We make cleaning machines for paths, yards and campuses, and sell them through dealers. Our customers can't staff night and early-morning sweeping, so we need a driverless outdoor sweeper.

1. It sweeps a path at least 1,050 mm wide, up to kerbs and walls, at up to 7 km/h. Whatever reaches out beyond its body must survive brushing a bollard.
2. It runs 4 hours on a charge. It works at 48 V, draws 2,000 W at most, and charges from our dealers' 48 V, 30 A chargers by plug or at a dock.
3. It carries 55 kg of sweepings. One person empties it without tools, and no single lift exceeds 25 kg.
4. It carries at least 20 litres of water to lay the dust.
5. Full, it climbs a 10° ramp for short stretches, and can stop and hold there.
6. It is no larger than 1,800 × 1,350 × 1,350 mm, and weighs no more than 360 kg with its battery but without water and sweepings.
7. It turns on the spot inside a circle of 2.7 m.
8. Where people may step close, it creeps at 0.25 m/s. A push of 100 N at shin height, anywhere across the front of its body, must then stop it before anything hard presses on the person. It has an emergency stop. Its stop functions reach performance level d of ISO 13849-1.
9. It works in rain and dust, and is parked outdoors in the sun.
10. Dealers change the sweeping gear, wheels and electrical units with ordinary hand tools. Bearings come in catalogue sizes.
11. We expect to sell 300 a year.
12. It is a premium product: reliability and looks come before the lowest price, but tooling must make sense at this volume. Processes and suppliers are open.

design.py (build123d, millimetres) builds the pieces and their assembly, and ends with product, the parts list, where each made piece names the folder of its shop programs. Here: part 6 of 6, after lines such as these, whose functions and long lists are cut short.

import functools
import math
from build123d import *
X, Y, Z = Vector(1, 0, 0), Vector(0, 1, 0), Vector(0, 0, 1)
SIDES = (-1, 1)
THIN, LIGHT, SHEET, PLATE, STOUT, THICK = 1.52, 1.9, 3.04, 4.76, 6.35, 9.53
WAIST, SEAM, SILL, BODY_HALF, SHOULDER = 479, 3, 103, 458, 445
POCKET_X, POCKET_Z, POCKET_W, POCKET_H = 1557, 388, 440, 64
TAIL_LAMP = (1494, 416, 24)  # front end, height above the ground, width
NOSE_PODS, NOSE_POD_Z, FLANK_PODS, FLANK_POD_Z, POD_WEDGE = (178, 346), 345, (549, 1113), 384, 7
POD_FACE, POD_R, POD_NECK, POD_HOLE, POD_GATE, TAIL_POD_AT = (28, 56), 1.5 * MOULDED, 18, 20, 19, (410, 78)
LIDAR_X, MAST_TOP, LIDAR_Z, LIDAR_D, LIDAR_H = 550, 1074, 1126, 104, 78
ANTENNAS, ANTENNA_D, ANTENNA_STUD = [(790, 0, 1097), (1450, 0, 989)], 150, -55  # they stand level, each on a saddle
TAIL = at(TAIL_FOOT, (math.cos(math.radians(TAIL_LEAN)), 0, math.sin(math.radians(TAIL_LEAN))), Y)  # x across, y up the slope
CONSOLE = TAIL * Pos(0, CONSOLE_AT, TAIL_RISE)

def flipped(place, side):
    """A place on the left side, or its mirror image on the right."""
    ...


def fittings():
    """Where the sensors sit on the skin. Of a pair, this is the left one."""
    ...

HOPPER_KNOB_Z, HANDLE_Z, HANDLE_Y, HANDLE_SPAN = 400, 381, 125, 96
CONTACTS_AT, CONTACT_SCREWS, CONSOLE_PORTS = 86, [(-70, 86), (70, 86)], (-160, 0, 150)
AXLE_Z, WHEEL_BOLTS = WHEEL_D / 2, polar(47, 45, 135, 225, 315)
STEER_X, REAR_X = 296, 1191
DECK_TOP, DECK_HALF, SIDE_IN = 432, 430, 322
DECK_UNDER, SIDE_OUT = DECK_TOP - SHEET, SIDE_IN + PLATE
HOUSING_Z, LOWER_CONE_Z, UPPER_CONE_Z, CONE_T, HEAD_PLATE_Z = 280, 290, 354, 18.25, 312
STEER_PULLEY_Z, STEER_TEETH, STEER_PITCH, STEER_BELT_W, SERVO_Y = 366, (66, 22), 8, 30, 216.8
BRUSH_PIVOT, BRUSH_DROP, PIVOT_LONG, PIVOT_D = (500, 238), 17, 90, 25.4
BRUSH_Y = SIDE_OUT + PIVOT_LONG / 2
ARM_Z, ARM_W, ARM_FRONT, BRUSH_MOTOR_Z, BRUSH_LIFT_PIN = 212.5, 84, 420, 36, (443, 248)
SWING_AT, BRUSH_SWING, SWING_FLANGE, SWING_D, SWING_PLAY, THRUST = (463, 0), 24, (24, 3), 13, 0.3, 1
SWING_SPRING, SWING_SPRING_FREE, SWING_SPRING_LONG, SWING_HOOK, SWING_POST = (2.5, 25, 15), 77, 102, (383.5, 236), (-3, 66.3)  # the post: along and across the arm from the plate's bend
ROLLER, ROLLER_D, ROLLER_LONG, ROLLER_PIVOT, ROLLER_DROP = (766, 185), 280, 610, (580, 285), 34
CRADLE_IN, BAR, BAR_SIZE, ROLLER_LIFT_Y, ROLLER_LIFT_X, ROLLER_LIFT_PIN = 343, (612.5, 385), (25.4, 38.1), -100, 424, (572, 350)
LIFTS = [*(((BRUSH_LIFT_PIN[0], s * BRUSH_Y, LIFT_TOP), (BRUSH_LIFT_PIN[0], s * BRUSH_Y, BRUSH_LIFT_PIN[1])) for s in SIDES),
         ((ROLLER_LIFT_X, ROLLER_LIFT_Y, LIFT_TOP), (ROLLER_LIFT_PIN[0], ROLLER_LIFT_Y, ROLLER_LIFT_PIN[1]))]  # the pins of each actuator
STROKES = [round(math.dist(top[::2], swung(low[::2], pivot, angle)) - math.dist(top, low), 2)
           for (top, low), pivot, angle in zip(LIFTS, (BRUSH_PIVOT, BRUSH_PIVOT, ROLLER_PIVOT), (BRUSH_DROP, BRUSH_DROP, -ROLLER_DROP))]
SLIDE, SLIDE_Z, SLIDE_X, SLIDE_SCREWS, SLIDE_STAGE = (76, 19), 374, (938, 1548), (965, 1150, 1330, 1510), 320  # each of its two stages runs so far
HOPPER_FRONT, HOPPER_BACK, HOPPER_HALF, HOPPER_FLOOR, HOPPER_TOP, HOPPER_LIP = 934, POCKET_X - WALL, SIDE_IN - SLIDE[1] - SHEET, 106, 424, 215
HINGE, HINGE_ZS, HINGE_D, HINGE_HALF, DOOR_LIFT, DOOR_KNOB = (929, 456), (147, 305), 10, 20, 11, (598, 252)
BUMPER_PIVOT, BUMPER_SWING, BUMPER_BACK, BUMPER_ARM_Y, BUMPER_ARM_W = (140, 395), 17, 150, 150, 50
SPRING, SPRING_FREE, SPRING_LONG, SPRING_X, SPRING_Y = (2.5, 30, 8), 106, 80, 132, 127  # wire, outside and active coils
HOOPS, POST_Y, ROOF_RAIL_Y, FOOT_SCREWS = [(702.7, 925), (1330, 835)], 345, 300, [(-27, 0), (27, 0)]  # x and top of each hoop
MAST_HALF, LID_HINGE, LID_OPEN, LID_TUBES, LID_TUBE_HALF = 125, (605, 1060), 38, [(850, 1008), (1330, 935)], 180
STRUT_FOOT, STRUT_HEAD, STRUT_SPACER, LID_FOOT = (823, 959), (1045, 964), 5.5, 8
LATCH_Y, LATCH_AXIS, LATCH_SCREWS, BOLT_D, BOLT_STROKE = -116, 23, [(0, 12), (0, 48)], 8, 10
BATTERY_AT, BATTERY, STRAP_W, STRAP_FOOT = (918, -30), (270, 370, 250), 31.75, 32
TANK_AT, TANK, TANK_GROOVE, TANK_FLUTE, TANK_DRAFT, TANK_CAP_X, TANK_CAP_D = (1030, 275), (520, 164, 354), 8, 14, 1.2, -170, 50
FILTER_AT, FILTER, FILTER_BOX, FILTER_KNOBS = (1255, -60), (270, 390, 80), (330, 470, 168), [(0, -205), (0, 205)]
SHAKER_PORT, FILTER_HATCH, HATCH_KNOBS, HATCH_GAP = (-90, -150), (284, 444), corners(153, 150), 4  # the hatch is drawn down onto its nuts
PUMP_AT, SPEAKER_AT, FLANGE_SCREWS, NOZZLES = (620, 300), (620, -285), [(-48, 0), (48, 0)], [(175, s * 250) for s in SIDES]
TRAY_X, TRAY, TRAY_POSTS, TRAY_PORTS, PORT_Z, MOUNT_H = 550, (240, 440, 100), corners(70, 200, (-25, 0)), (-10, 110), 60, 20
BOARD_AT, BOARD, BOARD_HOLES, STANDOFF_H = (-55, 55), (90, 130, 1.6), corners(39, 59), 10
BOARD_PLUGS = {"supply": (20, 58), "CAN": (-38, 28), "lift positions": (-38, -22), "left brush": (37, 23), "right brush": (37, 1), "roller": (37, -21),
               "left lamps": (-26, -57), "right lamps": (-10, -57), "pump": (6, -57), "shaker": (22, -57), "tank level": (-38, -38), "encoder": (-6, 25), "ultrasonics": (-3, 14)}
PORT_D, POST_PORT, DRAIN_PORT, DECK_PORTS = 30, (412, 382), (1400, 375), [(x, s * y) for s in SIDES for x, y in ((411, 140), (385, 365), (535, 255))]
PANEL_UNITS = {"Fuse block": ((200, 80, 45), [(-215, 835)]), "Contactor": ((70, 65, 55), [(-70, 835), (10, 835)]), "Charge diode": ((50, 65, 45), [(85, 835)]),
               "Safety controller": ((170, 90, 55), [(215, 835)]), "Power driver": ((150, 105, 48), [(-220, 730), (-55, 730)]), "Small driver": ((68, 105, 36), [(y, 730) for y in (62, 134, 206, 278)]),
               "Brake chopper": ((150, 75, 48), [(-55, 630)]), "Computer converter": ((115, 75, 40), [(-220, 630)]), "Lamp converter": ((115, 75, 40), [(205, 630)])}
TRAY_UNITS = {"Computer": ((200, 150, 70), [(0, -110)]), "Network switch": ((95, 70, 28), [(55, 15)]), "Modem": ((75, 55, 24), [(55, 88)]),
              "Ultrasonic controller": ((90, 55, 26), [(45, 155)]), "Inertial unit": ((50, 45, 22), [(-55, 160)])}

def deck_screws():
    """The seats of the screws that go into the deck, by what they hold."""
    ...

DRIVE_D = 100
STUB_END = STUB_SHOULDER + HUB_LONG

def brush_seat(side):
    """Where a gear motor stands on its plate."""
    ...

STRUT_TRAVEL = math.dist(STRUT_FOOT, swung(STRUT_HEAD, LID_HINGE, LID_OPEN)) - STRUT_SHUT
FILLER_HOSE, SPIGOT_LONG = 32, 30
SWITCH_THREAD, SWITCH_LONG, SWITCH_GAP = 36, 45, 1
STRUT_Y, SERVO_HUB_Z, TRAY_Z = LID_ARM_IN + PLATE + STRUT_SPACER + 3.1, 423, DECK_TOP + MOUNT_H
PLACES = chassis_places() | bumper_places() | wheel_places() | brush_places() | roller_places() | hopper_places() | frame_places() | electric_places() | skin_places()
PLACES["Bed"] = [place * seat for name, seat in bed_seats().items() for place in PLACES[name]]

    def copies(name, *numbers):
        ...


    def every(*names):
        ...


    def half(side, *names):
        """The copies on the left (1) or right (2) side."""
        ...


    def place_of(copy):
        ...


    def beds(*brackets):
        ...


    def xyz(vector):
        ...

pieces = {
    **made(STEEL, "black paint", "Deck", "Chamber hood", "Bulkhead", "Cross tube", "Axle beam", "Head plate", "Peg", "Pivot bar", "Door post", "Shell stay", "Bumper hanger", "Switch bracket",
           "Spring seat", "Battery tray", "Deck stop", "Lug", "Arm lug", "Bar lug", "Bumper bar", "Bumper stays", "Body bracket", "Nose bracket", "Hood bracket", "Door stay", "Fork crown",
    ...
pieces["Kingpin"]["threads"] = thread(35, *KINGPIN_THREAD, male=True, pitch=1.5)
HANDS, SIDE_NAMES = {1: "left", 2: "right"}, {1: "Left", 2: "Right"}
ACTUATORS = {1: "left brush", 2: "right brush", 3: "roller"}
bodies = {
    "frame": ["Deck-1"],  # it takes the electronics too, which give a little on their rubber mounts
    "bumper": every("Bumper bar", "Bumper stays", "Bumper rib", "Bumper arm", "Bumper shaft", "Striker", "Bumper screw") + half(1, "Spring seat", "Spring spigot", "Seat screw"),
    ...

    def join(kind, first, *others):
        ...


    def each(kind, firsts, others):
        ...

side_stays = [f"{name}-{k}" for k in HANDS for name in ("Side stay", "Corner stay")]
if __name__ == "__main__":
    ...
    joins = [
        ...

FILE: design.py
        *(j for k, side in SIDE_NAMES.items() for j in (
            *join("glue", f"{side} lower side-1", *beds(*half(k, "Body bracket")[1:], f"Side stay-{k}"), f"{side} tail lamp-1", f"{side} flank bezel-1"),
            *join("glue", f"{side} cheek-1", *beds(*half(k, "Hood bracket")[:2], f"Cheek stay-{k}"), "Crest-1", f"{side} cheek seal-1", f"{side} visor seal-1"),
            *join("glue", f"{side} flank-1", *beds(*half(k, "Hood bracket")[2:]), f"Camera-{k + 1}", f"{side} flank seal-1"))),
        *join("glue", "Visor-1", *beds(*every("Visor bracket", "Visor stay")), "Camera-1", "Microphone-1"), *join("glue", "Crest-1", "Brow seal-1", "Lid seal-1", "Lidar collar-1"),
        *join("glue", "Tail panel-1", *every("Tail bezel", "Tail seal")), *join("glue", "Console-1", "Screen-1", "Camera-4"),
        *join("glue", "Roof-1", *every("Left shoulder", "Right shoulder", "Front saddle", "Rear saddle"), *beds(*every("Roof bracket"))), *each("glue", every("Front saddle", "Rear saddle"), every("Antenna")),
        *each("glue", every("Flat bezel", "Wedge bezel", "Tail bezel", "Left flank bezel", "Right flank bezel"), every("Ultrasonic sensor"))]

    def joint(name, on_body, point, axis, moves=None, kind="hinge", **more):
        return {"name": name, "type": kind, "on": on_body, "moves": moves or name, "at": xyz(point), "axis": xyz(axis), **more}

    def side_point(point, y):
        return point[0], y, point[1]

    DOOR_OPEN, KNOB_OUT = 122, 14 * 360
    LET_DOWN = {name: {f"{name} actuator rod": stroke} for name, stroke in zip(ACTUATORS.values(), STROKES)}  # a brush is free to sink once its rod is out
    joints = [
        joint("steering", "frame", (STEER_X, 0, HEAD_PLATE_Z), Z, "fork", range=[-90, 90]), joint("servo shaft", "frame", (STEER_X, SERVO_Y, DECK_TOP), Z),
        joint("traction", "fork", (STEER_X, 0, AXLE_Z), -Y, "front wheel"),
        joint("roller lift", "frame", side_point(ROLLER_PIVOT, 0), Y, "cradle", range=[0, ROLLER_DROP], after=LET_DOWN["roller"]), joint("roller", "cradle", side_point(ROLLER, 0), Y),
        joint("roller motor shaft", "frame", side_point(ROLLER_PIVOT, SIDE_IN), Y), joint("fan", "frame", (*FILTER_AT, DECK_TOP + FILTER_BOX[2] + 100), Z),
        joint("lid", "frame", side_point(LID_HINGE, 0), -Y, range=[0, LID_OPEN], holds_by=["Strut rod-1", "Strut tube-1"], after={"latch": BOLT_STROKE}),
        joint("latch", "frame", (HOOPS[1][0], LATCH_Y, HOOPS[1][1] + LATCH_AXIS), Y, kind="slide", range=[0, BOLT_STROKE], holds_by=["Latch bolt-1", "Latch-1"]),
        joint("bumper", "frame", side_point(BUMPER_PIVOT, 0), -Y, range=[0, BUMPER_SWING]),
        *(joint(f"{hand} slide", "frame", (SLIDE_X[1], s * SIDE_IN, SLIDE_Z), X, kind="slide", range=[0, SLIDE_STAGE], after={"hopper knob": KNOB_OUT, **first})
          for hand, s, first in zip(HANDS.values(), SIDES, ({}, {"left slide": SLIDE_STAGE}))),
        joint("hopper", "left slide", (SLIDE_X[1], 0, SLIDE_Z), X, kind="slide", range=[0, SLIDE_STAGE], after={"hopper knob": KNOB_OUT, "left slide": SLIDE_STAGE, "right slide": SLIDE_STAGE}),
        joint("hopper knob", "frame", (POCKET_X, 0, HOPPER_KNOB_Z), X, kind="screw", pitch=1, range=[0, KNOB_OUT], comes_out=True)]
    loops = []
    for (k, hand), s in zip(HANDS.items(), SIDES):
        foot, head = side_point(STRUT_FOOT, s * STRUT_Y), side_point(STRUT_HEAD, s * STRUT_Y)
        joints += [
            joint(f"{hand} wheel", "frame", (REAR_X, s * (SIDE_OUT + STUB_END / 2), AXLE_Z), -Y),
            joint(f"{hand} brush lift", "frame", side_point(BRUSH_PIVOT, s * BRUSH_Y), -Y, f"{hand} arm", range=[0, BRUSH_DROP], after=LET_DOWN[f"{hand} brush"]),
            joint(f"{hand} swing", f"{hand} arm", (SWING_AT[0], s * BRUSH_Y, ARM_Z), s * Z, range=[0, BRUSH_SWING]),
            joint(f"{hand} brush", f"{hand} swing", brush_seat(s).position, Plane(brush_seat(s)).z_dir * s),
            joint(f"{hand} door", "frame", (HINGE[0], s * HINGE[1], HINGE_ZS[0]), -s * Z, range=[0, DOOR_OPEN], holds_by="hand", after={f"{hand} knob": KNOB_OUT}),
            joint(f"{hand} knob", "frame", side_point(DOOR_KNOB, s * BODY_HALF), s * Y, kind="screw", pitch=1, range=[0, KNOB_OUT], comes_out=True),
            joint(f"{hand} strut tube", "frame", foot, -Y), joint(f"{hand} strut rod", f"{hand} strut tube", head, (Vector(head) - Vector(foot)).normalized(), kind="slide", range=[0, round(STRUT_TRAVEL + 0.01, 2)])]
        loops.append({"between": [f"{hand} strut rod", "lid"], "at": xyz(head), "axis": xyz(Y)})
    for (k, name), (top, low), stroke, lifted in zip(ACTUATORS.items(), LIFTS, STROKES, ("left arm", "right arm", "cradle")):
        out = (Vector(low) - Vector(top)).normalized()
        joints += [joint(f"{name} actuator", "frame", top, Y),
                   joint(f"{name} actuator rod", f"{name} actuator", low, out, kind="slide", range=[0, stroke], holds_by=[f"Actuator rod-{k}", f"Actuator-{k}"])]
        loops.append({"between": [lifted, f"{name} actuator rod"], "at": xyz(low), "axis": xyz(Y), "type": "slot", "along": xyz(out)})

    def put(what, way=Z, travel=500):
        return {"put": [what] if isinstance(what, str) else what, "from": xyz(Vector(way).normalized()), "travel": travel}

    def thread_in(what, *moves):
        return {"put": [what] if isinstance(what, str) else what, "path": [xyz(move) for move in moves]}

    def fit(names, travel=60, way=1):
        """Copies that go in along their own z axes."""
        ways = {}
        for copy in names:
            ways.setdefault(tuple(xyz(Plane(place_of(copy)).z_dir * way)), []).append(copy)
        return [put(same, axis, travel) for axis, same in ways.items()]

    def in_turn(*names, travel=60):
        return [step for name in names for step in fit(copies(name) if name in PLACES else [name], travel)]

    def group(name, *steps):
        return {"group": name, "steps": [{"put": [s] if isinstance(s, str) else s} if k == 0 else s for k, s in enumerate(steps)]}

    def deck_fixed(*what):
        return fit([copy for copy in every("Deck screw") if any(place_of(copy) is seat for key in what for seat in deck_screws()[key])])

    def on_both_sides(steps):
        return [step for k, s in zip(HANDS, SIDES) for step in steps(k, s * Y)]

    order = [
        # the chassis is welded and coated
        {"put": ["Side plate-1"]}, put(every("Cross tube", "Axle beam"), Y, 700), *(step for k, name in ((1, "Chamber hood"), (2, "Bulkhead")) for step in (
            group(name.lower(), f"{name}-1", *fit(half(k, "Flap nut"), 20)), put(f"@{name.lower()}", Y, 700))), put("Side plate-2", Y), put("Pivot bar-1", Y, 900),
        put("Head plate-1", -Z), put(copies("Peg", 1, 2), -Z), put(every("Belt floor"), -Z), put(every("Belt shield")),
        *on_both_sides(lambda k, out: [group(f"hanger {k}", f"Bumper hanger-{k}", put(f"Switch bracket-{k}", out, 60), put(f"Spring seat-{k + 2}", -out, 60)), put(f"@hanger {k}", -X)]),
        group("deck", "Deck-1", *in_turn("Deck nut", travel=20)), put("@deck"), put(every("Battery tray", "Deck stop", "Visor post")), put(every("Lug"), -Z),
        *on_both_sides(lambda k, out: [put(f"Door post-{k}", out), put(half(k, "Hinge pin"), out)]),
        # steering and wheels
        group("head", "Kingpin housing-1", put(["Cup-1", "Cone-1"], -Z, 60), put("Shaft seal-1", -Z, 60)), put("@head", -Z), *in_turn("Housing screw"),
        group("fork", "Fork crown-1", put(every("Axle leg", "Drive leg"), -Z), put("Peg-3"), put("Kingpin-1"), *in_turn("Crown bolt")), put("@fork", -Z),
        put(["Cup-2", "Cone-2"]), put("Bearing shield-1"), put("Bearing nut-1"), thread_in("Key-1", 12 * X, 200 * Z), *in_turn("Kingpin pulley", "Pulley washer", "Magnet bolt", travel=200),
        group("servo", "Servo plate-1", put(every("Servo", "Servo shaft")), *in_turn("Servo screw", "Servo pulley", "Servo set screw", travel=80)), put("@servo"),
        {"put": ["Steering belt-1"], "in_place": "wound"},  # it is slipped over the pulleys while the servo is still loose
        *in_turn("Encoder bridge", "Encoder", "Encoder screw"), *deck_fixed("servo", "bridge"),
        group("drive", every("Traction motor", "Traction hub"), put("Wheel-1", -Y, 200), *fit(copies("Wheel bolt", 1, 2, 3, 4))), put("@drive", -Z), *in_turn("Drive screw", "Axle washer", "Axle bolt"),
        *in_turn("Stub axle", "Stub screw"),
        *on_both_sides(lambda k, out: [
            group(f"hub {k}", f"Wheel hub-{k}", put([f"Inner ring-{2 * k - 1}", f"Outer ring-{2 * k - 1}"], -out, 60), put(f"Bearing spacer-{k}", out, 80), put([f"Inner ring-{2 * k}", f"Outer ring-{2 * k}"], out, 60)),
            put(f"@hub {k}", out), put(f"Hub washer-{k}", out), put(f"Hub nut-{k}", out), put(f"Wheel-{k + 1}", out), put(copies("Wheel bolt", *range(4 * k + 1, 4 * k + 5)), out)]),
        # the roller and its chamber
        put(every("Front flap", "Rear flap"), -Z), put(every("Flap strip"), -Z), *in_turn("Flap bolt"), put("Mouth seal-1", -Z), put(every("Rim seal"), X, 700),
        thread_in(every("Roller motor", "Roller motor shaft"), -45 * Y, 20 * Z, -142 * X, -500 * Z), put("Drive shaft-1", Y, 200),
        group("drive trunnion", "Drive trunnion-1", put(every("Drive inner ring", "Drive outer ring"), Y, 60)), put("@drive trunnion", Y), *in_turn("Trunnion", travel=150), *in_turn("Trunnion screw", "Trunnion nut"),
        group("roller", "Roller shaft-1", group("roller hub", "Roller hub-1", *in_turn("Drive pin")), put("@roller hub", Y, 200), *in_turn("Cross pin-1", travel=100),
              put("Roller brush-1", -Y, 900), put("Idler hub-1", -Y, 200)), put("@roller", -Y, 1000),
        *on_both_sides(lambda k, out: [group(f"cover {k}", f"Chamber cover-{k}", *fit(half(k, "Skirt nut"))), thread_in(f"@cover {k}", 110 * out, -20 * X, 400 * out),
                                       put(f"Skirt-{k}", out), put(f"Skirt strip-{k}", out)]), *in_turn("Cover bolt", "Skirt bolt"),
        group("bar", "Cradle bar-1", put(every("Bar lug"), -X - Z, 60)), thread_in("@bar", 55 * X, -900 * Y),
        group("cradle stub", "Cradle stub-1", put("Cradle bush-1", Y, 40)), put("@cradle stub", -Y),
        group("cradle arm", "Cradle arm-1", put("Jack lug-1", Y, 40), put("Cradle bush-2", -Y, 40), *in_turn("Jack screw")), put("@cradle arm", Y), *in_turn("Bar screw"),
        put(half(2, "Flange bearing", "Flange bearing ring"), Y), *fit(half(2, "Bearing washer")), *fit(half(2, "Bearing screw")),
        group("idler", "Idler arm-1", put(half(1, "Flange bearing", "Flange bearing ring"), -Y), *fit(half(1, "Bearing washer")), *fit(half(1, "Bearing screw"))), put("@idler", -Y),
        *in_turn("Idler bolt", "Grub screw", "Guard spacer"), put("Guard back-1", Y), *in_turn("Drive key"), put("Motor pulley-1", Y), *in_turn("Motor set screw"), put("Roller pulley-1", Y), *in_turn("Cross pin-2"),
        {"put": ["Roller belt-1"], "in_place": "wound"},  # it slips over the large pulley, which has no flanges, while the jack screw is slack
        *in_turn("Guard post"), put("Belt guard-1", Y), *in_turn("Guard screw"),
        {**thread_in(["Actuator-3", "Actuator rod-3"], -20 * X, -130 * Y, -40 * X - 37 * Z, -50 * X, -400 * Z), "turn": {"at": [760, ROLLER_LIFT_Y, 390], "axis": xyz(-Y), "angle": 13}},
        # the brush arms
        *on_both_sides(lambda k, out: [
            group(f"motor {k}", f"{SIDE_NAMES[k]} motor plate-1", put(half(k, "Brush motor", "Brush shaft"), Plane(place_of(f"Brush motor-{k}")).z_dir), *fit(half(k, "Gearbox screw", "Spring post")),
                  put(half(k, "Swing bush"), -Z, 40), put(half(k, "Thrust washer"), Z, 40)),
            group(f"arm {k}", f"Brush arm-{k}", put(f"Pivot tube-{k}", out, 120), put(half(k, "Arm lug", "Spring lug")), *fit(half(k, "Pivot bush")), put(f"@motor {k}", -Z),
                  *fit(half(k, "Arm screw")), *fit(half(k, "Arm nut")), put(f"Swing spring-{k}")),
            put(f"@arm {k}", out), thread_in([f"Actuator-{k}", f"Actuator rod-{k}"], -35 * X, 400 * out)]),
        *in_turn("Pivot washer", "Pivot screw"), *fit(copies("Clevis bolt", 1, 2) + copies("Lift pin", 1, 2), 150), thread_in("Clevis bolt-3", -50 * Y, -500 * Z),
        thread_in("Lift pin-3", -50 * Y, -130 * X, -500 * Z), thread_in("Clevis nut-3", 20 * Y, -500 * Z), *in_turn("Nozzle", "Nozzle nut"),
        *on_both_sides(lambda k, out: [thread_in(f"Clevis nut-{k}", -14 * out, -600 * X)]), put(copies("Lift clip", 1, 2), -X, 20), thread_in("Lift clip-3", -130 * X, -500 * Z),
        # the bumper; each spring is pushed in between its seats with both its spigots
        *in_turn("Hanger bush", "Bumper switch", "Switch nut", travel=40),
        group("bumper", "Bumper bar-1", put("Bumper stays-1"), put(every("Bumper arm"), X, 200), put("Bumper rib-1", -Z), put("Bumper shaft-1", Y), put(every("Striker"), X), put(half(1, "Spring seat"), -X)),
        put("@bumper", -Z), *in_turn("Bumper screw"),
        *on_both_sides(lambda k, out: [group(f"spring {k}", f"Bumper spring-{k}", *fit(copies("Spring spigot", k, k + 2), way=-1)), thread_in(f"@spring {k}", -50 * out, -400 * X),
                                       put(f"Seat screw-{k}", -X, 200), thread_in(f"Seat screw-{k + 2}", 45 * X, 60 * out, -400 * Z)]),
        # what stands on the deck
        *fit(every("Grommet")[:-5]), *in_turn("Rubber mount"),
        group("electronics", "Electronics tray-1", *fit(every("Board standoff"), way=-1), *in_turn("Tray nut", *TRAY_UNITS, "Tray screw", "Vehicle board", "Board screw", travel=150),
              *fit(every("Grommet")[-4:])), put("@electronics"), *in_turn("Tray post", "Electronics cover", "Tray cover screw", travel=200),
        group("filter box", "Filter hood-1", put("Filter end-1", -Y), put("Filter end-2", Y), *in_turn("Hatch nut", "Hatch seal")), put("@filter box"),
        put("Battery-1"), group("strap", "Battery strap-1", put("Strap pad-1", -Z)), put("@strap"), *in_turn("Pump", "Speaker", travel=500), *deck_fixed("filter", "battery", "units"),
        group("drivers", "Drive panel-1", *in_turn("Panel nut", "Unit nut", *PANEL_UNITS, "Panel screw")),
        group("upper frame", "Crossbar-1", put(every("Front post"), -Z), put(every("Roof rail"), X), put("Latch crossbar-1", X), put(every("Rear post"), -Z), put(every("Frame foot"), -Z),
              put(every("Shell stay"), X, 100), put(every("Mast", "Strut lug", "Tail stay")), *in_turn("Tail nut", travel=20), put(every("Lid bumper")),
              put(every("Latch", "Latch bolt")), *in_turn("Latch screw"), put("@drivers", -X), *in_turn("Panel bolt"),
              *on_both_sides(lambda k, out: [group(f"cheek stay {k}", f"Cheek stay-{k}", *fit([f"Cheek stay nut-{k}"], 20)), put(f"@cheek stay {k}", out)]), *in_turn("Cheek stay bolt")),
        put("@upper frame", Z, 700),
        *(put(screw, Z, 30) for screw in deck_fixed("frame")[0]["put"]), *(thread_in(screw, 30 * Z, s * 60 * Y, 700 * Z) for screw, s in zip(deck_fixed("tail")[0]["put"], SIDES)),
        *fit(copies("Tank pad", 1, 2), 20), group("tank strap", "Tank strap-1", *fit(copies("Tank pad", 3, 4, 5))),
        group("water", "Tank-1", put("@tank strap"), *in_turn("Tank cap")), put("@water", Y), *deck_fixed("tank"), *in_turn("Tank inlet", "Drain tap"),
        # the filter goes in as it is changed: over the battery, and down under the latch's crossbar
        thread_in("Filter-1", 270 * Z, -110 * X, 500 * Z), group("shaker", "Shaker frame-1", *in_turn("Shaker nut", "Shaker motor", "Shaker screw")), thread_in("@shaker", 200 * Z, -110 * X, 500 * Z),
        *in_turn("Filter knob", travel=200), group("hatch", "Filter hatch-1", put(every("Blower", "Blower wheel")), *in_turn("Blower screw", every("Grommet")[-5])),
        thread_in("@hatch", 100 * Z, -110 * X, 12 * Y, 500 * Z), *in_turn("Hatch knob"),
        *on_both_sides(lambda k, out: [group(f"door stay {k}", f"Door stay-{k}", *fit([f"Stay nut-{k}"], 20)), thread_in(f"@door stay {k}", 2 * Z, 200 * out)]),
        *(step for stay_copy, nut in zip(side_stays, every("Side stay nut")) for step in (
            group(f"{stay_copy} with nut", stay_copy, *fit([nut], 20)), put(f"@{stay_copy} with nut", Plane(place_of(stay_copy)).y_dir))), *in_turn("Side stay screw"),
        # the hopper goes in with its slides, whose outer rails are then screwed on from outside
        *in_turn("Hopper switch", "Hopper switch nut"),
        *(group(f"bin {k}", f"Bin tub-{k}", put(f"Bin side-{2 * k - 1}", -Y),                 group(f"grip {k}", f"Bin grip-{k}", put(f"Bin bridge-{2 * k - 1}", -X, 60), put(f"Bin bridge-{2 * k}", X, 60)), put(f"@grip {k}", Y), put(f"Bin side-{2 * k}", Y)) for k in range(1, 7)),
        group("hopper", "Hopper tub-1", *on_both_sides(lambda k, out: [put(f"{SIDE_NAMES[k]} hopper side-1", out), put(f"Slide shim-{k}", out), put(half(k, "Outer rail", "Middle rail", "Inner rail"), out)]),
              *in_turn("Inner rail screw"), put("Fascia-1", X), *in_turn("Handle", "Handle screw"), *(put(f"@bin {k}") for k in range(1, 7))),
        put("@hopper", X, 800), *in_turn("Outer rail screw"),
        *on_both_sides(lambda k, out: [put(half(k, "Body bracket", "Hood bracket"), out)]), put(every("Nose bracket")), *deck_fixed("brackets"),
        put("Pedestal-1"), put(every("Lidar base", "Lidar window")), *in_turn("Lidar screw", travel=100),
        group("lid frame", "Lid arm-1", put(every("Lid tube")), put("Lid arm-2", -Z), put(every("Roof bracket"))), {**put("@lid frame"), "aside": {"Latch bolt-1": xyz(BOLT_STROKE * Y)}},
        *in_turn("Hinge screw", "Hinge nut", "Strut spacer"),
        *on_both_sides(lambda k, out: [put(half(k, "Strut tube", "Strut rod"), out)]), *in_turn("Strut screw"),
        # doors and shells
        *fit([bed for bed in every("Bed") if bed not in beds(*every("Visor bracket", "Visor stay"))], 20, way=-1),
        *on_both_sides(lambda k, out: [group(f"door {k}", f"Door-{k}", put(half(k, "Hinge socket"), out)), thread_in(f"@door {k}", (DOOR_LIFT - 0.5) * Z, 200 * out)]),
        thread_in("Nose-1", -60 * X, 10 * Z, -800 * X), *on_both_sides(lambda k, out: [put(f"{SIDE_NAMES[k]} lower side-1", out)]),
        group("dome", "Dome bracket-1", put("Dome shroud-1", -X), *in_turn("Dome sensor", "Dome screw")), put("@dome"), *deck_fixed("dome"),
        group("console", "Console-1", *in_turn("Stop button", "Key switch", "Lid lock", "Reset button", "Charge socket", "Console nut", "Screen", "Camera-4")),
        group("tail", "Tail panel-1", put("Tail seal-1", -Plane(TAIL).z_dir, 60), *in_turn("Charge contacts", "Contact screw", "Isolator", "Isolator nut", "Filler neck", "Filler nut")),
        put("@tail", Plane(TAIL).z_dir), put("@console", Plane(TAIL).z_dir), *in_turn("Tail washer", "Tail screw", "Console screw"),
        *on_both_sides(lambda k, out: [*(step for name in (f"{SIDE_NAMES[k]} cheek", f"{SIDE_NAMES[k]} flank") for step in (
            group(name.lower(), f"{name}-1", put(f"{name} seal-1", -out, 100)), put(f"@{name.lower()}", out))), put(f"{SIDE_NAMES[k]} visor seal-1", -out, 60), put(f"{SIDE_NAMES[k]} shoulder-1", out)]),
        *in_turn("Flank screw", "Corner screw"),
        group("crest", "Crest-1", put(every("Brow seal", "Lid seal"), -Z, 100)), put("@crest"),
        group("visor", "Visor-1", *fit(beds(*every("Visor bracket", "Visor stay")), 20), put(every("Visor bracket", "Visor stay"), X), *in_turn("Visor nut", "Visor stay nut", travel=20)),
        put("@visor", -X, 700), thread_in("Visor stay screw-1", 140 * X, 500 * Z), *in_turn("Visor washer", "Visor screw", travel=120), put("Roof-1"), put("Lidar collar-1"),
        *in_turn("Lidar cap", "Cap screw", "Front saddle", "Rear saddle", "Antenna", "Microphone"), *fit(copies("Camera", 1, 2, 3)),
        put("Lamp band-1", -X), *on_both_sides(lambda k, out: [*in_turn(*(f"{SIDE_NAMES[k]} {name}" for name in ("lamp bezel", "front lamp", "flank bezel"))), put(f"{SIDE_NAMES[k]} tail lamp-1", out + X)]),
        *in_turn("Flat bezel", "Wedge bezel", "Tail bezel", "Ultrasonic sensor"),
        # side brushes and knobs
        *fit(every("Brush hub"), 100, way=-1), *in_turn("Hub pin", travel=100), *fit(every("Side brush"), 100, way=-1), *in_turn("Brush washer", "Brush screw", "Star knob")]

    # Rails. 48 V, 42 A: battery, isolator in its negative lead, 80 A fuse, two contactors in series; then traction and roller (a 50 A driver each), the brake chopper and, behind a 20 A fuse,
    #   fan, steering and side brushes (a 12 A driver each). Each motor's cable carries its phases and its Hall or encoder lines.
    # 24 V, 6 A: computer converter, on a 5 A fuse ahead of the contactors; computer, network switch, modem, lidar, dome sensor, screen, and the safety controller with its coils and the brake.
    # 12 V, 15 A: lamp converter, on a 7.5 A fuse behind the contactors; vehicle board (actuators 3 x 3 A and their potentiometers, running lamps, turn signals, pump, shaker, tank level),
    #   and behind the board's 1 A fuse its plugs for the ultrasonic controller with its chain (0.42 A) and for the steering encoder (0.1 A, and CAN in the same cable).
    # 5 V, 2 A: the computer's ports; cameras, microphone, inertial unit; its amplifier drives the speaker.
    # One bus carries CAN and both channels of safe torque off: computer, board, encoder, battery, every driver and the safety controller.
    # The stop button drops both contactors, whose mirror contacts are read back, takes the torque off and closes the brake, until the reset button is pressed.
    # Socket and docking contacts charge through a 40 A fuse each, in 2 x 6 mm2; the diode keeps the contacts dead. The key switch wakes the battery at its data socket.
    DUCT_X, OVER_TRAY, IN_TRAY, TRAY_PORT_Z, TAIL_LANE, CABLE_BEND = 735, 569, 543, TRAY_Z + PORT_Z, (1465, -310, 452), 4  # a bend's radius, in diameters

    def cable(d, *corners, finish="black rubber"):
        """A cable by its corners, each rounded; a corner on a moving body is (body, point)."""
        corners = [(c[0], Vector(c[1])) if isinstance(c, tuple) and isinstance(c[0], str) else ("frame", Vector(c)) for c in corners]
        corners = [c for c, before in zip(corners, [None] + corners) if not before or (c[1] - before[1]).length > 1]
        legs, through = [b[1] - a[1] for a, b in zip(corners, corners[1:])], []
        setbacks = [0, *(max(d, CABLE_BEND * d * math.tan(math.radians(a.get_angle(b)) / 2)) for a, b in zip(legs, legs[1:])), 0]
        room = [min(1, 0.96 * leg.length / max(a + b, 1)) for leg, a, b in zip(legs, setbacks, setbacks[1:])]
        for k, (body, point) in enumerate(corners):
            beside = slice(max(k - 1, 0), k + 1)
            through += [[body, xyz(point + leg.normalized() * s * setbacks[k] * min(room[beside])), xyz(leg.normalized())] for s, leg in zip(SIDES, legs[beside])]
        return {"d": d, "finish": finish, "through": through}

    def spot(copy, *point):
        return (place_of(copy) * Pos(*point)).position

    def lead(copy, point, way, long=25):
        """A point of a copy, and one that stands off it."""
        return [spot(copy, *point), spot(copy, *(Vector(point) + Vector(way) * long))]

    def plug(copy, k):
        """A unit's plug, and the first corner of its cable."""
        wide, high, deep = (PANEL_UNITS | TRAY_UNITS)[copy[:-2]][0]
        start = spot(copy, 14 - wide // 2 + 20 * k, 8 - high / 2, deep - 2)
        return [start, Vector(DUCT_X, start.Y, start.Z) if copy[:-2] in PANEL_UNITS else Vector(start.X, start.Y, IN_TRAY)]

    def board(name):
        start = spot("Vehicle board-1", *BOARD_PLUGS[name], BOARD[2])
        return [start, Vector(start.X, start.Y, IN_TRAY)]

    def leave(start, end, port):
        """Out of the tray, at its front (-1) or rear (1) end."""
        near = end * (start[-1].X - TRAY_X) > 60
        start, way = ([start[0], Vector(start[0].X, start[0].Y, TRAY_PORT_Z)], [(108, TRAY_PORT_Z)]) if near else (start, [(60, IN_TRAY), (95, TRAY_PORT_Z)])
        return [*start, *(Vector(TRAY_X + end * u, TRAY_PORTS[port], z) for u, z in (*way, (150, TRAY_PORT_Z)))]

    def to_panel(start, port, end):
        return [*leave(start, 1, port), (DUCT_X, TRAY_PORTS[port], TRAY_PORT_Z), *end[::-1]]

    def forward(start, y):
        return [*start, (DUCT_X, y, OVER_TRAY)]

    def down(port, side, top, z):
        """Through one of a side's three ports in the deck."""
        x, y = DECK_PORTS[port + 3 * (side > 0)]
        return [(x, y, top), (x, y, z)]

    def below(start, side):
        """From the tray to the space between side plate and skin."""
        return [*leave(start, -1, side > 0), *down(1, side, TRAY_PORT_Z, POST_PORT[1])]

    def along_side(side, x):
        """On from there, outside the lift's actuator."""
        return [(400, side * POST_PORT[0], POST_PORT[1]), (x, side * POST_PORT[0], POST_PORT[1])]

    def lane(start, x):
        _, y, low = TAIL_LANE
        return [*start, (DUCT_X, y, low + 90), (DUCT_X, y, low), (x, y, low)]

    def aft(start, end, z):
        x, y, _ = TAIL_LANE
        return [*lane(start, x), (x, y, z), (x, end[-1].Y, z), *end[::-1]]

    def behind_console(copy, depth):
        back, port = lead(copy, (0, 0, -depth), -Z, 16), min(CONSOLE_PORTS, key=lambda x: abs(x - place_of(copy).position.Y))
        return [*back, *(spot("Console-1", port, 0, z) for z in (min(10, Plane(CONSOLE).to_local_coords(back[1]).Z - 14), -60))]

    def neck(number, way):
        return lead(f"Ultrasonic sensor-{number}", (way * POD_NECK / 2, 0, -25), (way, 0, -0.6), 24)

    def pole(y, z, up):
        return lead("Battery-1", (-95, y, BATTERY[2] + z), Z, up)

    def to_fork(start, y):
        """The loop under the head lets the fork swing both ways."""
        return [*forward(start, 140), (640, 140, OVER_TRAY), *down(0, 1, OVER_TRAY + 25, 300), (520, 50, 290), (490, -75, 280),
                *(("fork", (STEER_X + x, v, z)) for x, v, z in ((112, -40, 240), (95, 80, 240), (0, y, 240), (0, y, AXLE_Z + DRIVE_D / 2)))]

    def drained(aside, top, z):
        return [(DRAIN_PORT[0] + aside, DRAIN_PORT[1], height) for height in (top, z)]

    RED, ORANGE, GREY, HOSE = "red rubber", "orange rubber", "grey rubber", "blue rubber"
    rear_port, isolator = lambda start: leave(start, 1, 0), lambda y: lead("Isolator-1", (0, y, -42), -Z, 95)[::-1]
    cables = [
        cable(9, *pole(-140, 14, 70), *plug("Fuse block-1", 0)[::-1], finish=RED), cable(9, *lane([*pole(-90, 14, 50), (DUCT_X, -250, 745)], 1385), *isolator(-5)),
        cable(9, *lane(plug("Fuse block-1", 1), 1385), *isolator(5)), cable(4, *pole(90, 10, 40), *plug("Power driver-1", 4)[::-1], finish=GREY),
        *(cable(d, *plug(*a), *plug(*b)[::-1], finish=finish) for d, finish, a, b in (
            (9, RED, ("Fuse block-1", 2), ("Contactor-1", 0)), (9, RED, ("Contactor-1", 1), ("Contactor-2", 0)), (9, RED, ("Contactor-2", 1), ("Fuse block-1", 3)),
            *((9, RED, ("Contactor-2", 1), (f"Power driver-{k}", 0)) for k in (1, 2)), (6, RED, ("Power driver-2", 1), ("Brake chopper-1", 0)), (6, RED, ("Fuse block-1", 4), ("Small driver-1", 0)),
            *((d, finish, (f"Small driver-{k}", n), (f"Small driver-{k + 1}", n)) for k in (1, 2, 3) for d, finish, n in ((6, RED, 0), (4, GREY, 1))),
            (5, RED, ("Fuse block-1", 5), ("Computer converter-1", 0)), (5, RED, ("Fuse block-1", 6), ("Lamp converter-1", 0)), (10, RED, ("Fuse block-1", 8), ("Charge diode-1", 0)),
            (4, GREY, ("Computer converter-1", 1), ("Safety controller-1", 0)), *((4, GREY, ("Safety controller-1", k), (f"Contactor-{k}", 2)) for k in (1, 2)),
            (4, GREY, ("Safety controller-1", 3), ("Small driver-4", 1)), (4, GREY, ("Power driver-1", 5), ("Power driver-2", 2)), (4, GREY, ("Power driver-2", 5), ("Small driver-1", 1)))),
        cable(5, *to_panel(plug("Computer-1", 0), 0, plug("Computer converter-1", 3)), finish=RED), cable(5, *to_panel(board("supply"), 1, plug("Lamp converter-1", 3)), finish=RED),
        cable(4, *to_panel(board("CAN"), 1, plug("Power driver-1", 3))), cable(4, *board("CAN"), *plug("Computer-1", 8)[::-1]),
        *(cable(4, *plug("Computer-1", k), *plug(unit, 0)[::-1]) for k, unit in enumerate(every("Network switch", "Modem", "Ultrasonic controller", "Inertial unit"), 1)),
        # motors, and the brake's coil
        cable(11, *to_fork(plug("Power driver-2", 3), 72), finish=ORANGE), cable(4, *to_fork(plug("Safety controller-1", 4), 84), finish=GREY),
        cable(11, *forward(plug("Power driver-1", 2), 255), *down(2, 1, OVER_TRAY, 385), (ROLLER_PIVOT[0], 190, 385), (ROLLER_PIVOT[0], 190, ROLLER_PIVOT[1] + 46), finish=ORANGE),
        cable(6, *plug("Small driver-1", 2), (775, 82, 735), (1150, FILTER_AT[1], 735), spot("Blower-1", -44, 0, 130), finish=ORANGE),
        cable(6, *forward(plug("Small driver-2", 2), SERVO_Y), spot("Servo-1", 33, 0, DECK_TOP + PLATE - OVER_TRAY), finish=ORANGE),
        *(cable(6, *forward(plug(f"Small driver-{k + 2}", 2), s * 140), *down(0, s, OVER_TRAY, 300),
                *((f"{HANDS[k]} swing", p) for p in lead(f"Brush motor-{k}", (-s * 28, 120, BRUSH_MOTOR_Z), (-s, 0, 0), 50)[::-1]), finish=ORANGE) for k, s in zip(HANDS, SIDES)),
        *(cable(d, *below(board(name), s)[:-1], (385, s * 365, 335), (430, s * 420, 335), *((f"{ACTUATORS[k]} actuator", p) for p in lead(f"Actuator-{k}", (-38, s * 17, z), (0, s, 0), 30)[::-1]))
          for k, s in zip(HANDS, SIDES) for d, name, z in ((5, ACTUATORS[k], 70), (3, "lift positions", 60))),
        *(cable(d, *leave(board(name), -1, 0), (400, -255, TRAY_PORT_Z), *down(2, -1, TRAY_PORT_Z, 355), ("roller actuator", spot("Actuator-3", -38, 17, z)))
          for d, name, z in ((5, "roller", 85), (3, "lift positions", 75))),
        cable(4, *leave(board("pump"), 1, 1), (700, 245, 540), (*PUMP_AT, 540), spot("Pump-1", 0, 0, 68)),
        cable(4, *leave(board("shaker"), 1, 1), (DUCT_X, 110, TRAY_PORT_Z), (DUCT_X, 110, 730), *(spot("Filter hood-1", *p) for p in ((*SHAKER_PORT, 298), (*SHAKER_PORT, 120), (0, -150, 120), (0, -65, 120)))),
        # sensors, lamps and controls
        *(cable(d, *leave(plug(*start), -1, 0), *way, *lead(*end)[::-1]) for d, start, way, end in (
            (5, ("Network switch-1", 1), [(400, -30, 610), (LIDAR_X, -30, 610), (LIDAR_X, -30, 960), (LIDAR_X, 0, 1020)], ("Lidar base-1", (0, 0, 0), -Z)), (4, ("Network switch-1", 2), [], ("Dome sensor-1", (0, 0, 0), -Z)),
            (3, ("Computer-1", 5), [], ("Camera-1", (0, 0, -32), -Z)), (3, ("Computer-1", 6), [], ("Microphone-1", (0, 0, -16), -Z)))),
        cable(5, *leave(board("encoder"), -1, 0), *lead("Encoder-1", (0, 0, 27), Z, 40)[::-1]), cable(4, *board("ultrasonics"), *plug("Ultrasonic controller-1", 3)[::-1], finish=RED),
        *(cable(3, *leave(plug("Modem-1", k), -1, 1), (400, 140, 610), (595, 140, 610), (595, 140, 985), ("lid", (665, 140, 1030)),
                *(("lid", p) for p in (*way, *lead(f"Antenna-{k}", (ANTENNA_STUD, 0, -22), -Z, 18)[::-1])))
          for k, way in ((1, [(720, 140, 1058)]), (2, [(760, 140, 1050), (780, 100, 1040), (810, 100, 990), (1355, 100, 915)]))),

        *(cable(3, *leave(plug("Computer-1", 7), 1, k - 1), (735, s * 300, TRAY_PORT_Z), (750, s * 390, 540), *lead(f"Camera-{k + 1}", (0, 0, -32), -Z)[::-1]) for k, s in zip(HANDS, SIDES)),
        cable(4, *rear_port(plug("Computer-1", 6)), (700, -245, 545), (*SPEAKER_AT, 545), spot("Speaker-1", 0, 0, 80)),
        cable(3, *leave(board("tank level"), 1, 1), (DUCT_X, 110, TRAY_PORT_Z), (750, 250, 810), *lead("Tank cap-1", (0, -14, 14), Z, 30)[::-1]),
        *(cable(d, *aft(start, behind_console(copy, depth), 680)) for d, start, copy, depth in (
            *((4, plug("Safety controller-1", 5), button, 42) for button in ("Stop button-1", "Reset button-1")), (4, [*pole(90, 10, 40), Vector(DUCT_X, 0, 735)], "Key switch-1", 42),
            (3, rear_port(plug("Computer-1", 7)), "Camera-4", 32), (4, rear_port(plug("Computer-1", 5)), "Screen-1", 14))),
        cable(10, *aft(plug("Fuse block-1", 7), lead("Charge socket-1", (0, 0, -42), -Z, 90), 660), finish=RED), cable(10, *aft(plug("Charge diode-1", 1), [spot("Charge contacts-1", 0, 0, 0)], 556), finish=RED),
        cable(5, *behind_console("Lid lock-1", 42), (1375, 80, HOOPS[1][1] + LATCH_AXIS), *lead("Latch-1", (0, 60, LATCH_AXIS), Y, 80)[::-1], finish=GREY),  # the Bowden cable
        cable(4, *forward(plug("Safety controller-1", 7), -255), (420, -255, OVER_TRAY), *down(1, -1, TRAY_PORT_Z, POST_PORT[1]), *along_side(-1, 1000),
              *lead("Hopper switch-1", (0, 0, SWITCH_LONG), Z, 45)[::-1]),
        *(c for k, s in zip(HANDS, SIDES) for c in (
            cable(4, *forward(plug("Safety controller-1", 6), s * 140), *down(0, s, OVER_TRAY, 310), (240, s * 215, 310), (100, s * 215, 310),
                  *lead(f"Bumper switch-{k}", (0, 0, SWITCH_LONG), Z, 20)[::-1]),
            cable(4, *below(board(f"{HANDS[k]} lamps"), s), (270, s * 338, 375), *((flipped(fittings()["lamp"], s) * Pos(0, 0, z)).position for z in (-30, 0))),
            cable(4, *below(board(f"{HANDS[k]} lamps"), s), *along_side(s, 1000), *((TAIL_LAMP[0] + 16, s * y, TAIL_LAMP[1]) for y in (POST_PORT[0], BODY_HALF))),
            cable(4, *below(plug("Ultrasonic controller-1", k), s), *along_side(s, 470), *neck(k, s)[::-1]),
            cable(4, *neck(k, s), (385, s * 408, 372), (270, s * 378, 355), *neck(2 * k + 2, -s)[::-1]), cable(4, *neck(2 * k + 2, s), (135, s * 262, NOSE_POD_Z), *neck(2 * k + 1, -s)[::-1]),
            cable(4, *neck(k, -s), (700, s * POST_PORT[0], POST_PORT[1]), (1000, s * POST_PORT[0], POST_PORT[1]), *neck(k + 8, s)[::-1]),
            cable(4, *neck(k + 8, -s), (1490, s * 441, POST_PORT[1]), (1490, s * 441, 445), (1480, s * 405, 480),
                  *((flipped(fittings()["tail pod"], s) * Pos(0, 0, z)).position for z in (-30, 8)), spot(f"Ultrasonic sensor-{k + 6}", 0, 0, -30)))),
        # water hoses: from the filler neck to the tank, its breather and drain down through the deck, and from its suction pipe through the pump to both nozzles; they stand among the cables
        cable(FILLER_HOSE + 6, *lead("Filler neck-1", (0, 0, -14 - SPIGOT_LONG), -Z, 32), *lead("Tank inlet-1", (0, 0, SPIGOT_LONG), Z, 45)[::-1], finish=HOSE),
        cable(8, *lead("Tank cap-1", (14, 0, 14), Z, 45), (1290, 255, 800), (1370, 335, 800), *drained(7.5, 680, 300), finish=HOSE),
        cable(13, *lead("Drain tap-1", (0, 0, SPIGOT_LONG + 8), Z, 45), (1385, 280, 545), *drained(-5, 545, 180), finish=HOSE),
        cable(8, *lead("Tank cap-1", (-14, 0, 14), Z, 45), (757, TANK_AT[1], 826), (757, TANK_AT[1], DECK_TOP + 37), spot("Pump-1", 31, -25, 37), finish=HOSE),
        cable(8, spot("Pump-1", -31, 20, 37), (300, 320, DECK_TOP + 37), (260, 300, 510), *lead("Nozzle-2", (0, 0, -30), -Z, 55)[::-1], finish=HOSE),
        cable(8, spot("Pump-1", -31, 35, 37), (500, 335, 500), (380, 300, 490), (380, -200, 490), (260, -250, 514), *lead("Nozzle-1", (0, 0, -30), -Z, 55)[::-1], finish=HOSE)]

    BRUSH_DOWN, ROLLER_DOWN = 9, 15
    RODS_OUT = {rod_name: stroke for out in LET_DOWN.values() for rod_name, stroke in out.items()}
    product = {
        "name": "Driverless three-wheeled outdoor sweeper", "yearly": 300, "pieces": pieces, "bodies": bodies, "joins": joins, "joints": joints, "loops": loops,
        "couples": [{"follows": "servo shaft", "drive": "steering", "between": ["Servo pulley-1", "Kingpin pulley-1"], "belt": "Steering belt-1"},
                    {"follows": "roller motor shaft", "drive": "roller", "between": ["Motor pulley-1", "Roller pulley-1"], "belt": "Roller belt-1"}],
        "stops": [{"joint": "lid", "at": 0, "between": ["Lid arm-1", "Lid bumper-1"]}, {"joint": "lid", "at": LID_OPEN, "between": ["Strut rod-1", "Strut tube-1"]},
                  {"joint": "left slide", "at": 0, "between": ["Hopper tub-1", "Deck-1"]},
                  *({"joint": "bumper", "at": angle, "between": ["Striker-1", "Bumper hanger-1"]} for angle in (0, BUMPER_SWING)),
                  *({"joint": f"{hand} swing", "at": angle, "between": [f"{SIDE_NAMES[k]} motor plate-1", half(k, "Swing bush")[1]]} for k, hand in HANDS.items() for angle in (0, BRUSH_SWING)),
                  *({"joint": f"{hand} door", "at": angle, "between": [f"Door-{k}", stop]} for k, hand in HANDS.items()
                    for angle, stop in ((0, f"Door stay-{k}"), (DOOR_OPEN, f"{SIDE_NAMES[k]} lower side-1")))],
        "springs": [{"copy": copy, "from": ["bumper", xyz(spot(copy, 0, 0, 0))], "to": ["frame", xyz(spot(copy, 0, 0, SPRING_LONG))]} for copy in every("Bumper spring")]
        + [{"copy": copy, "from": [f"{hand} arm", xyz(spot(copy, 0, 0, 0))], "to": [f"{hand} swing", xyz(spot(copy, 0, 0, SWING_SPRING_LONG))]} for copy, hand in zip(every("Swing spring"), HANDS.values())],
        "drives": [
            {"joint": "traction", "by": ["Traction motor-1", "Traction hub-1"], "rated": 42, "peak": 115, "speed": 1020, "brake": True},
            {"joint": "steering", "by": ["Servo-1", "Servo shaft-1"], "rated": 60, "peak": 90, "speed": 45},
            {"joint": "roller", "by": ["Roller motor-1", "Roller motor shaft-1"], "rated": 14, "peak": 28, "speed": 3000},
            {"joint": "roller lift", "by": ["Actuator-3", "Actuator rod-3"], "rated": 85, "peak": 85, "speed": 5, "brake": True},
            {"joint": "fan", "by": ["Blower-1", "Blower wheel-1"], "rated": 0.4, "peak": 0.8, "speed": 16800},
            *(drive for k, hand in HANDS.items() for drive in (
                {"joint": f"{hand} brush", "by": half(k, "Brush motor", "Brush shaft"), "rated": 8, "peak": 16, "speed": 480},
                {"joint": f"{hand} brush lift", "by": [f"Actuator-{k}", f"Actuator rod-{k}"], "rated": 82, "peak": 82, "speed": 6, "brake": True}))],
        "rolls": {"along": [-1, 0, 0], "wheels": [["traction", "Wheel-1"], ["left wheel", "Wheel-2"], ["right wheel", "Wheel-3"]], "driven_by": "traction"},
        "tools": [{"on": "Hopper tub-1", "at": [REAR_X, 0, HOPPER_FLOOR + LIGHT], "payload_kg": 55}],
        "cables": cables, "order": order,
        "show": [{"move": {**RODS_OUT, "left brush lift": BRUSH_DOWN, "right brush lift": BRUSH_DOWN, "roller lift": ROLLER_DOWN}, "seconds": 1.2},
                 {"move": {"traction": 300, "left brush": 540, "right brush": 540, "roller": 1440, "fan": 2880}, "seconds": 2, "steady": True},
                 {"move": {"steering": 60, "left brush": 810, "right brush": 810, "roller": 2160, "fan": 4320}, "seconds": 1},
                 {"move": {"steering": 0, **dict.fromkeys(RODS_OUT, 0), "left brush lift": 0, "right brush lift": 0, "roller lift": 0, "latch": BOLT_STROKE}, "seconds": 1},
                 {"move": {"lid": LID_OPEN}, "seconds": 1}],
        "spec": {"size": [1630, 1200, 1220], "grams": 320000, "volts": 48, "watts": 2000, "run_hours": 4}}
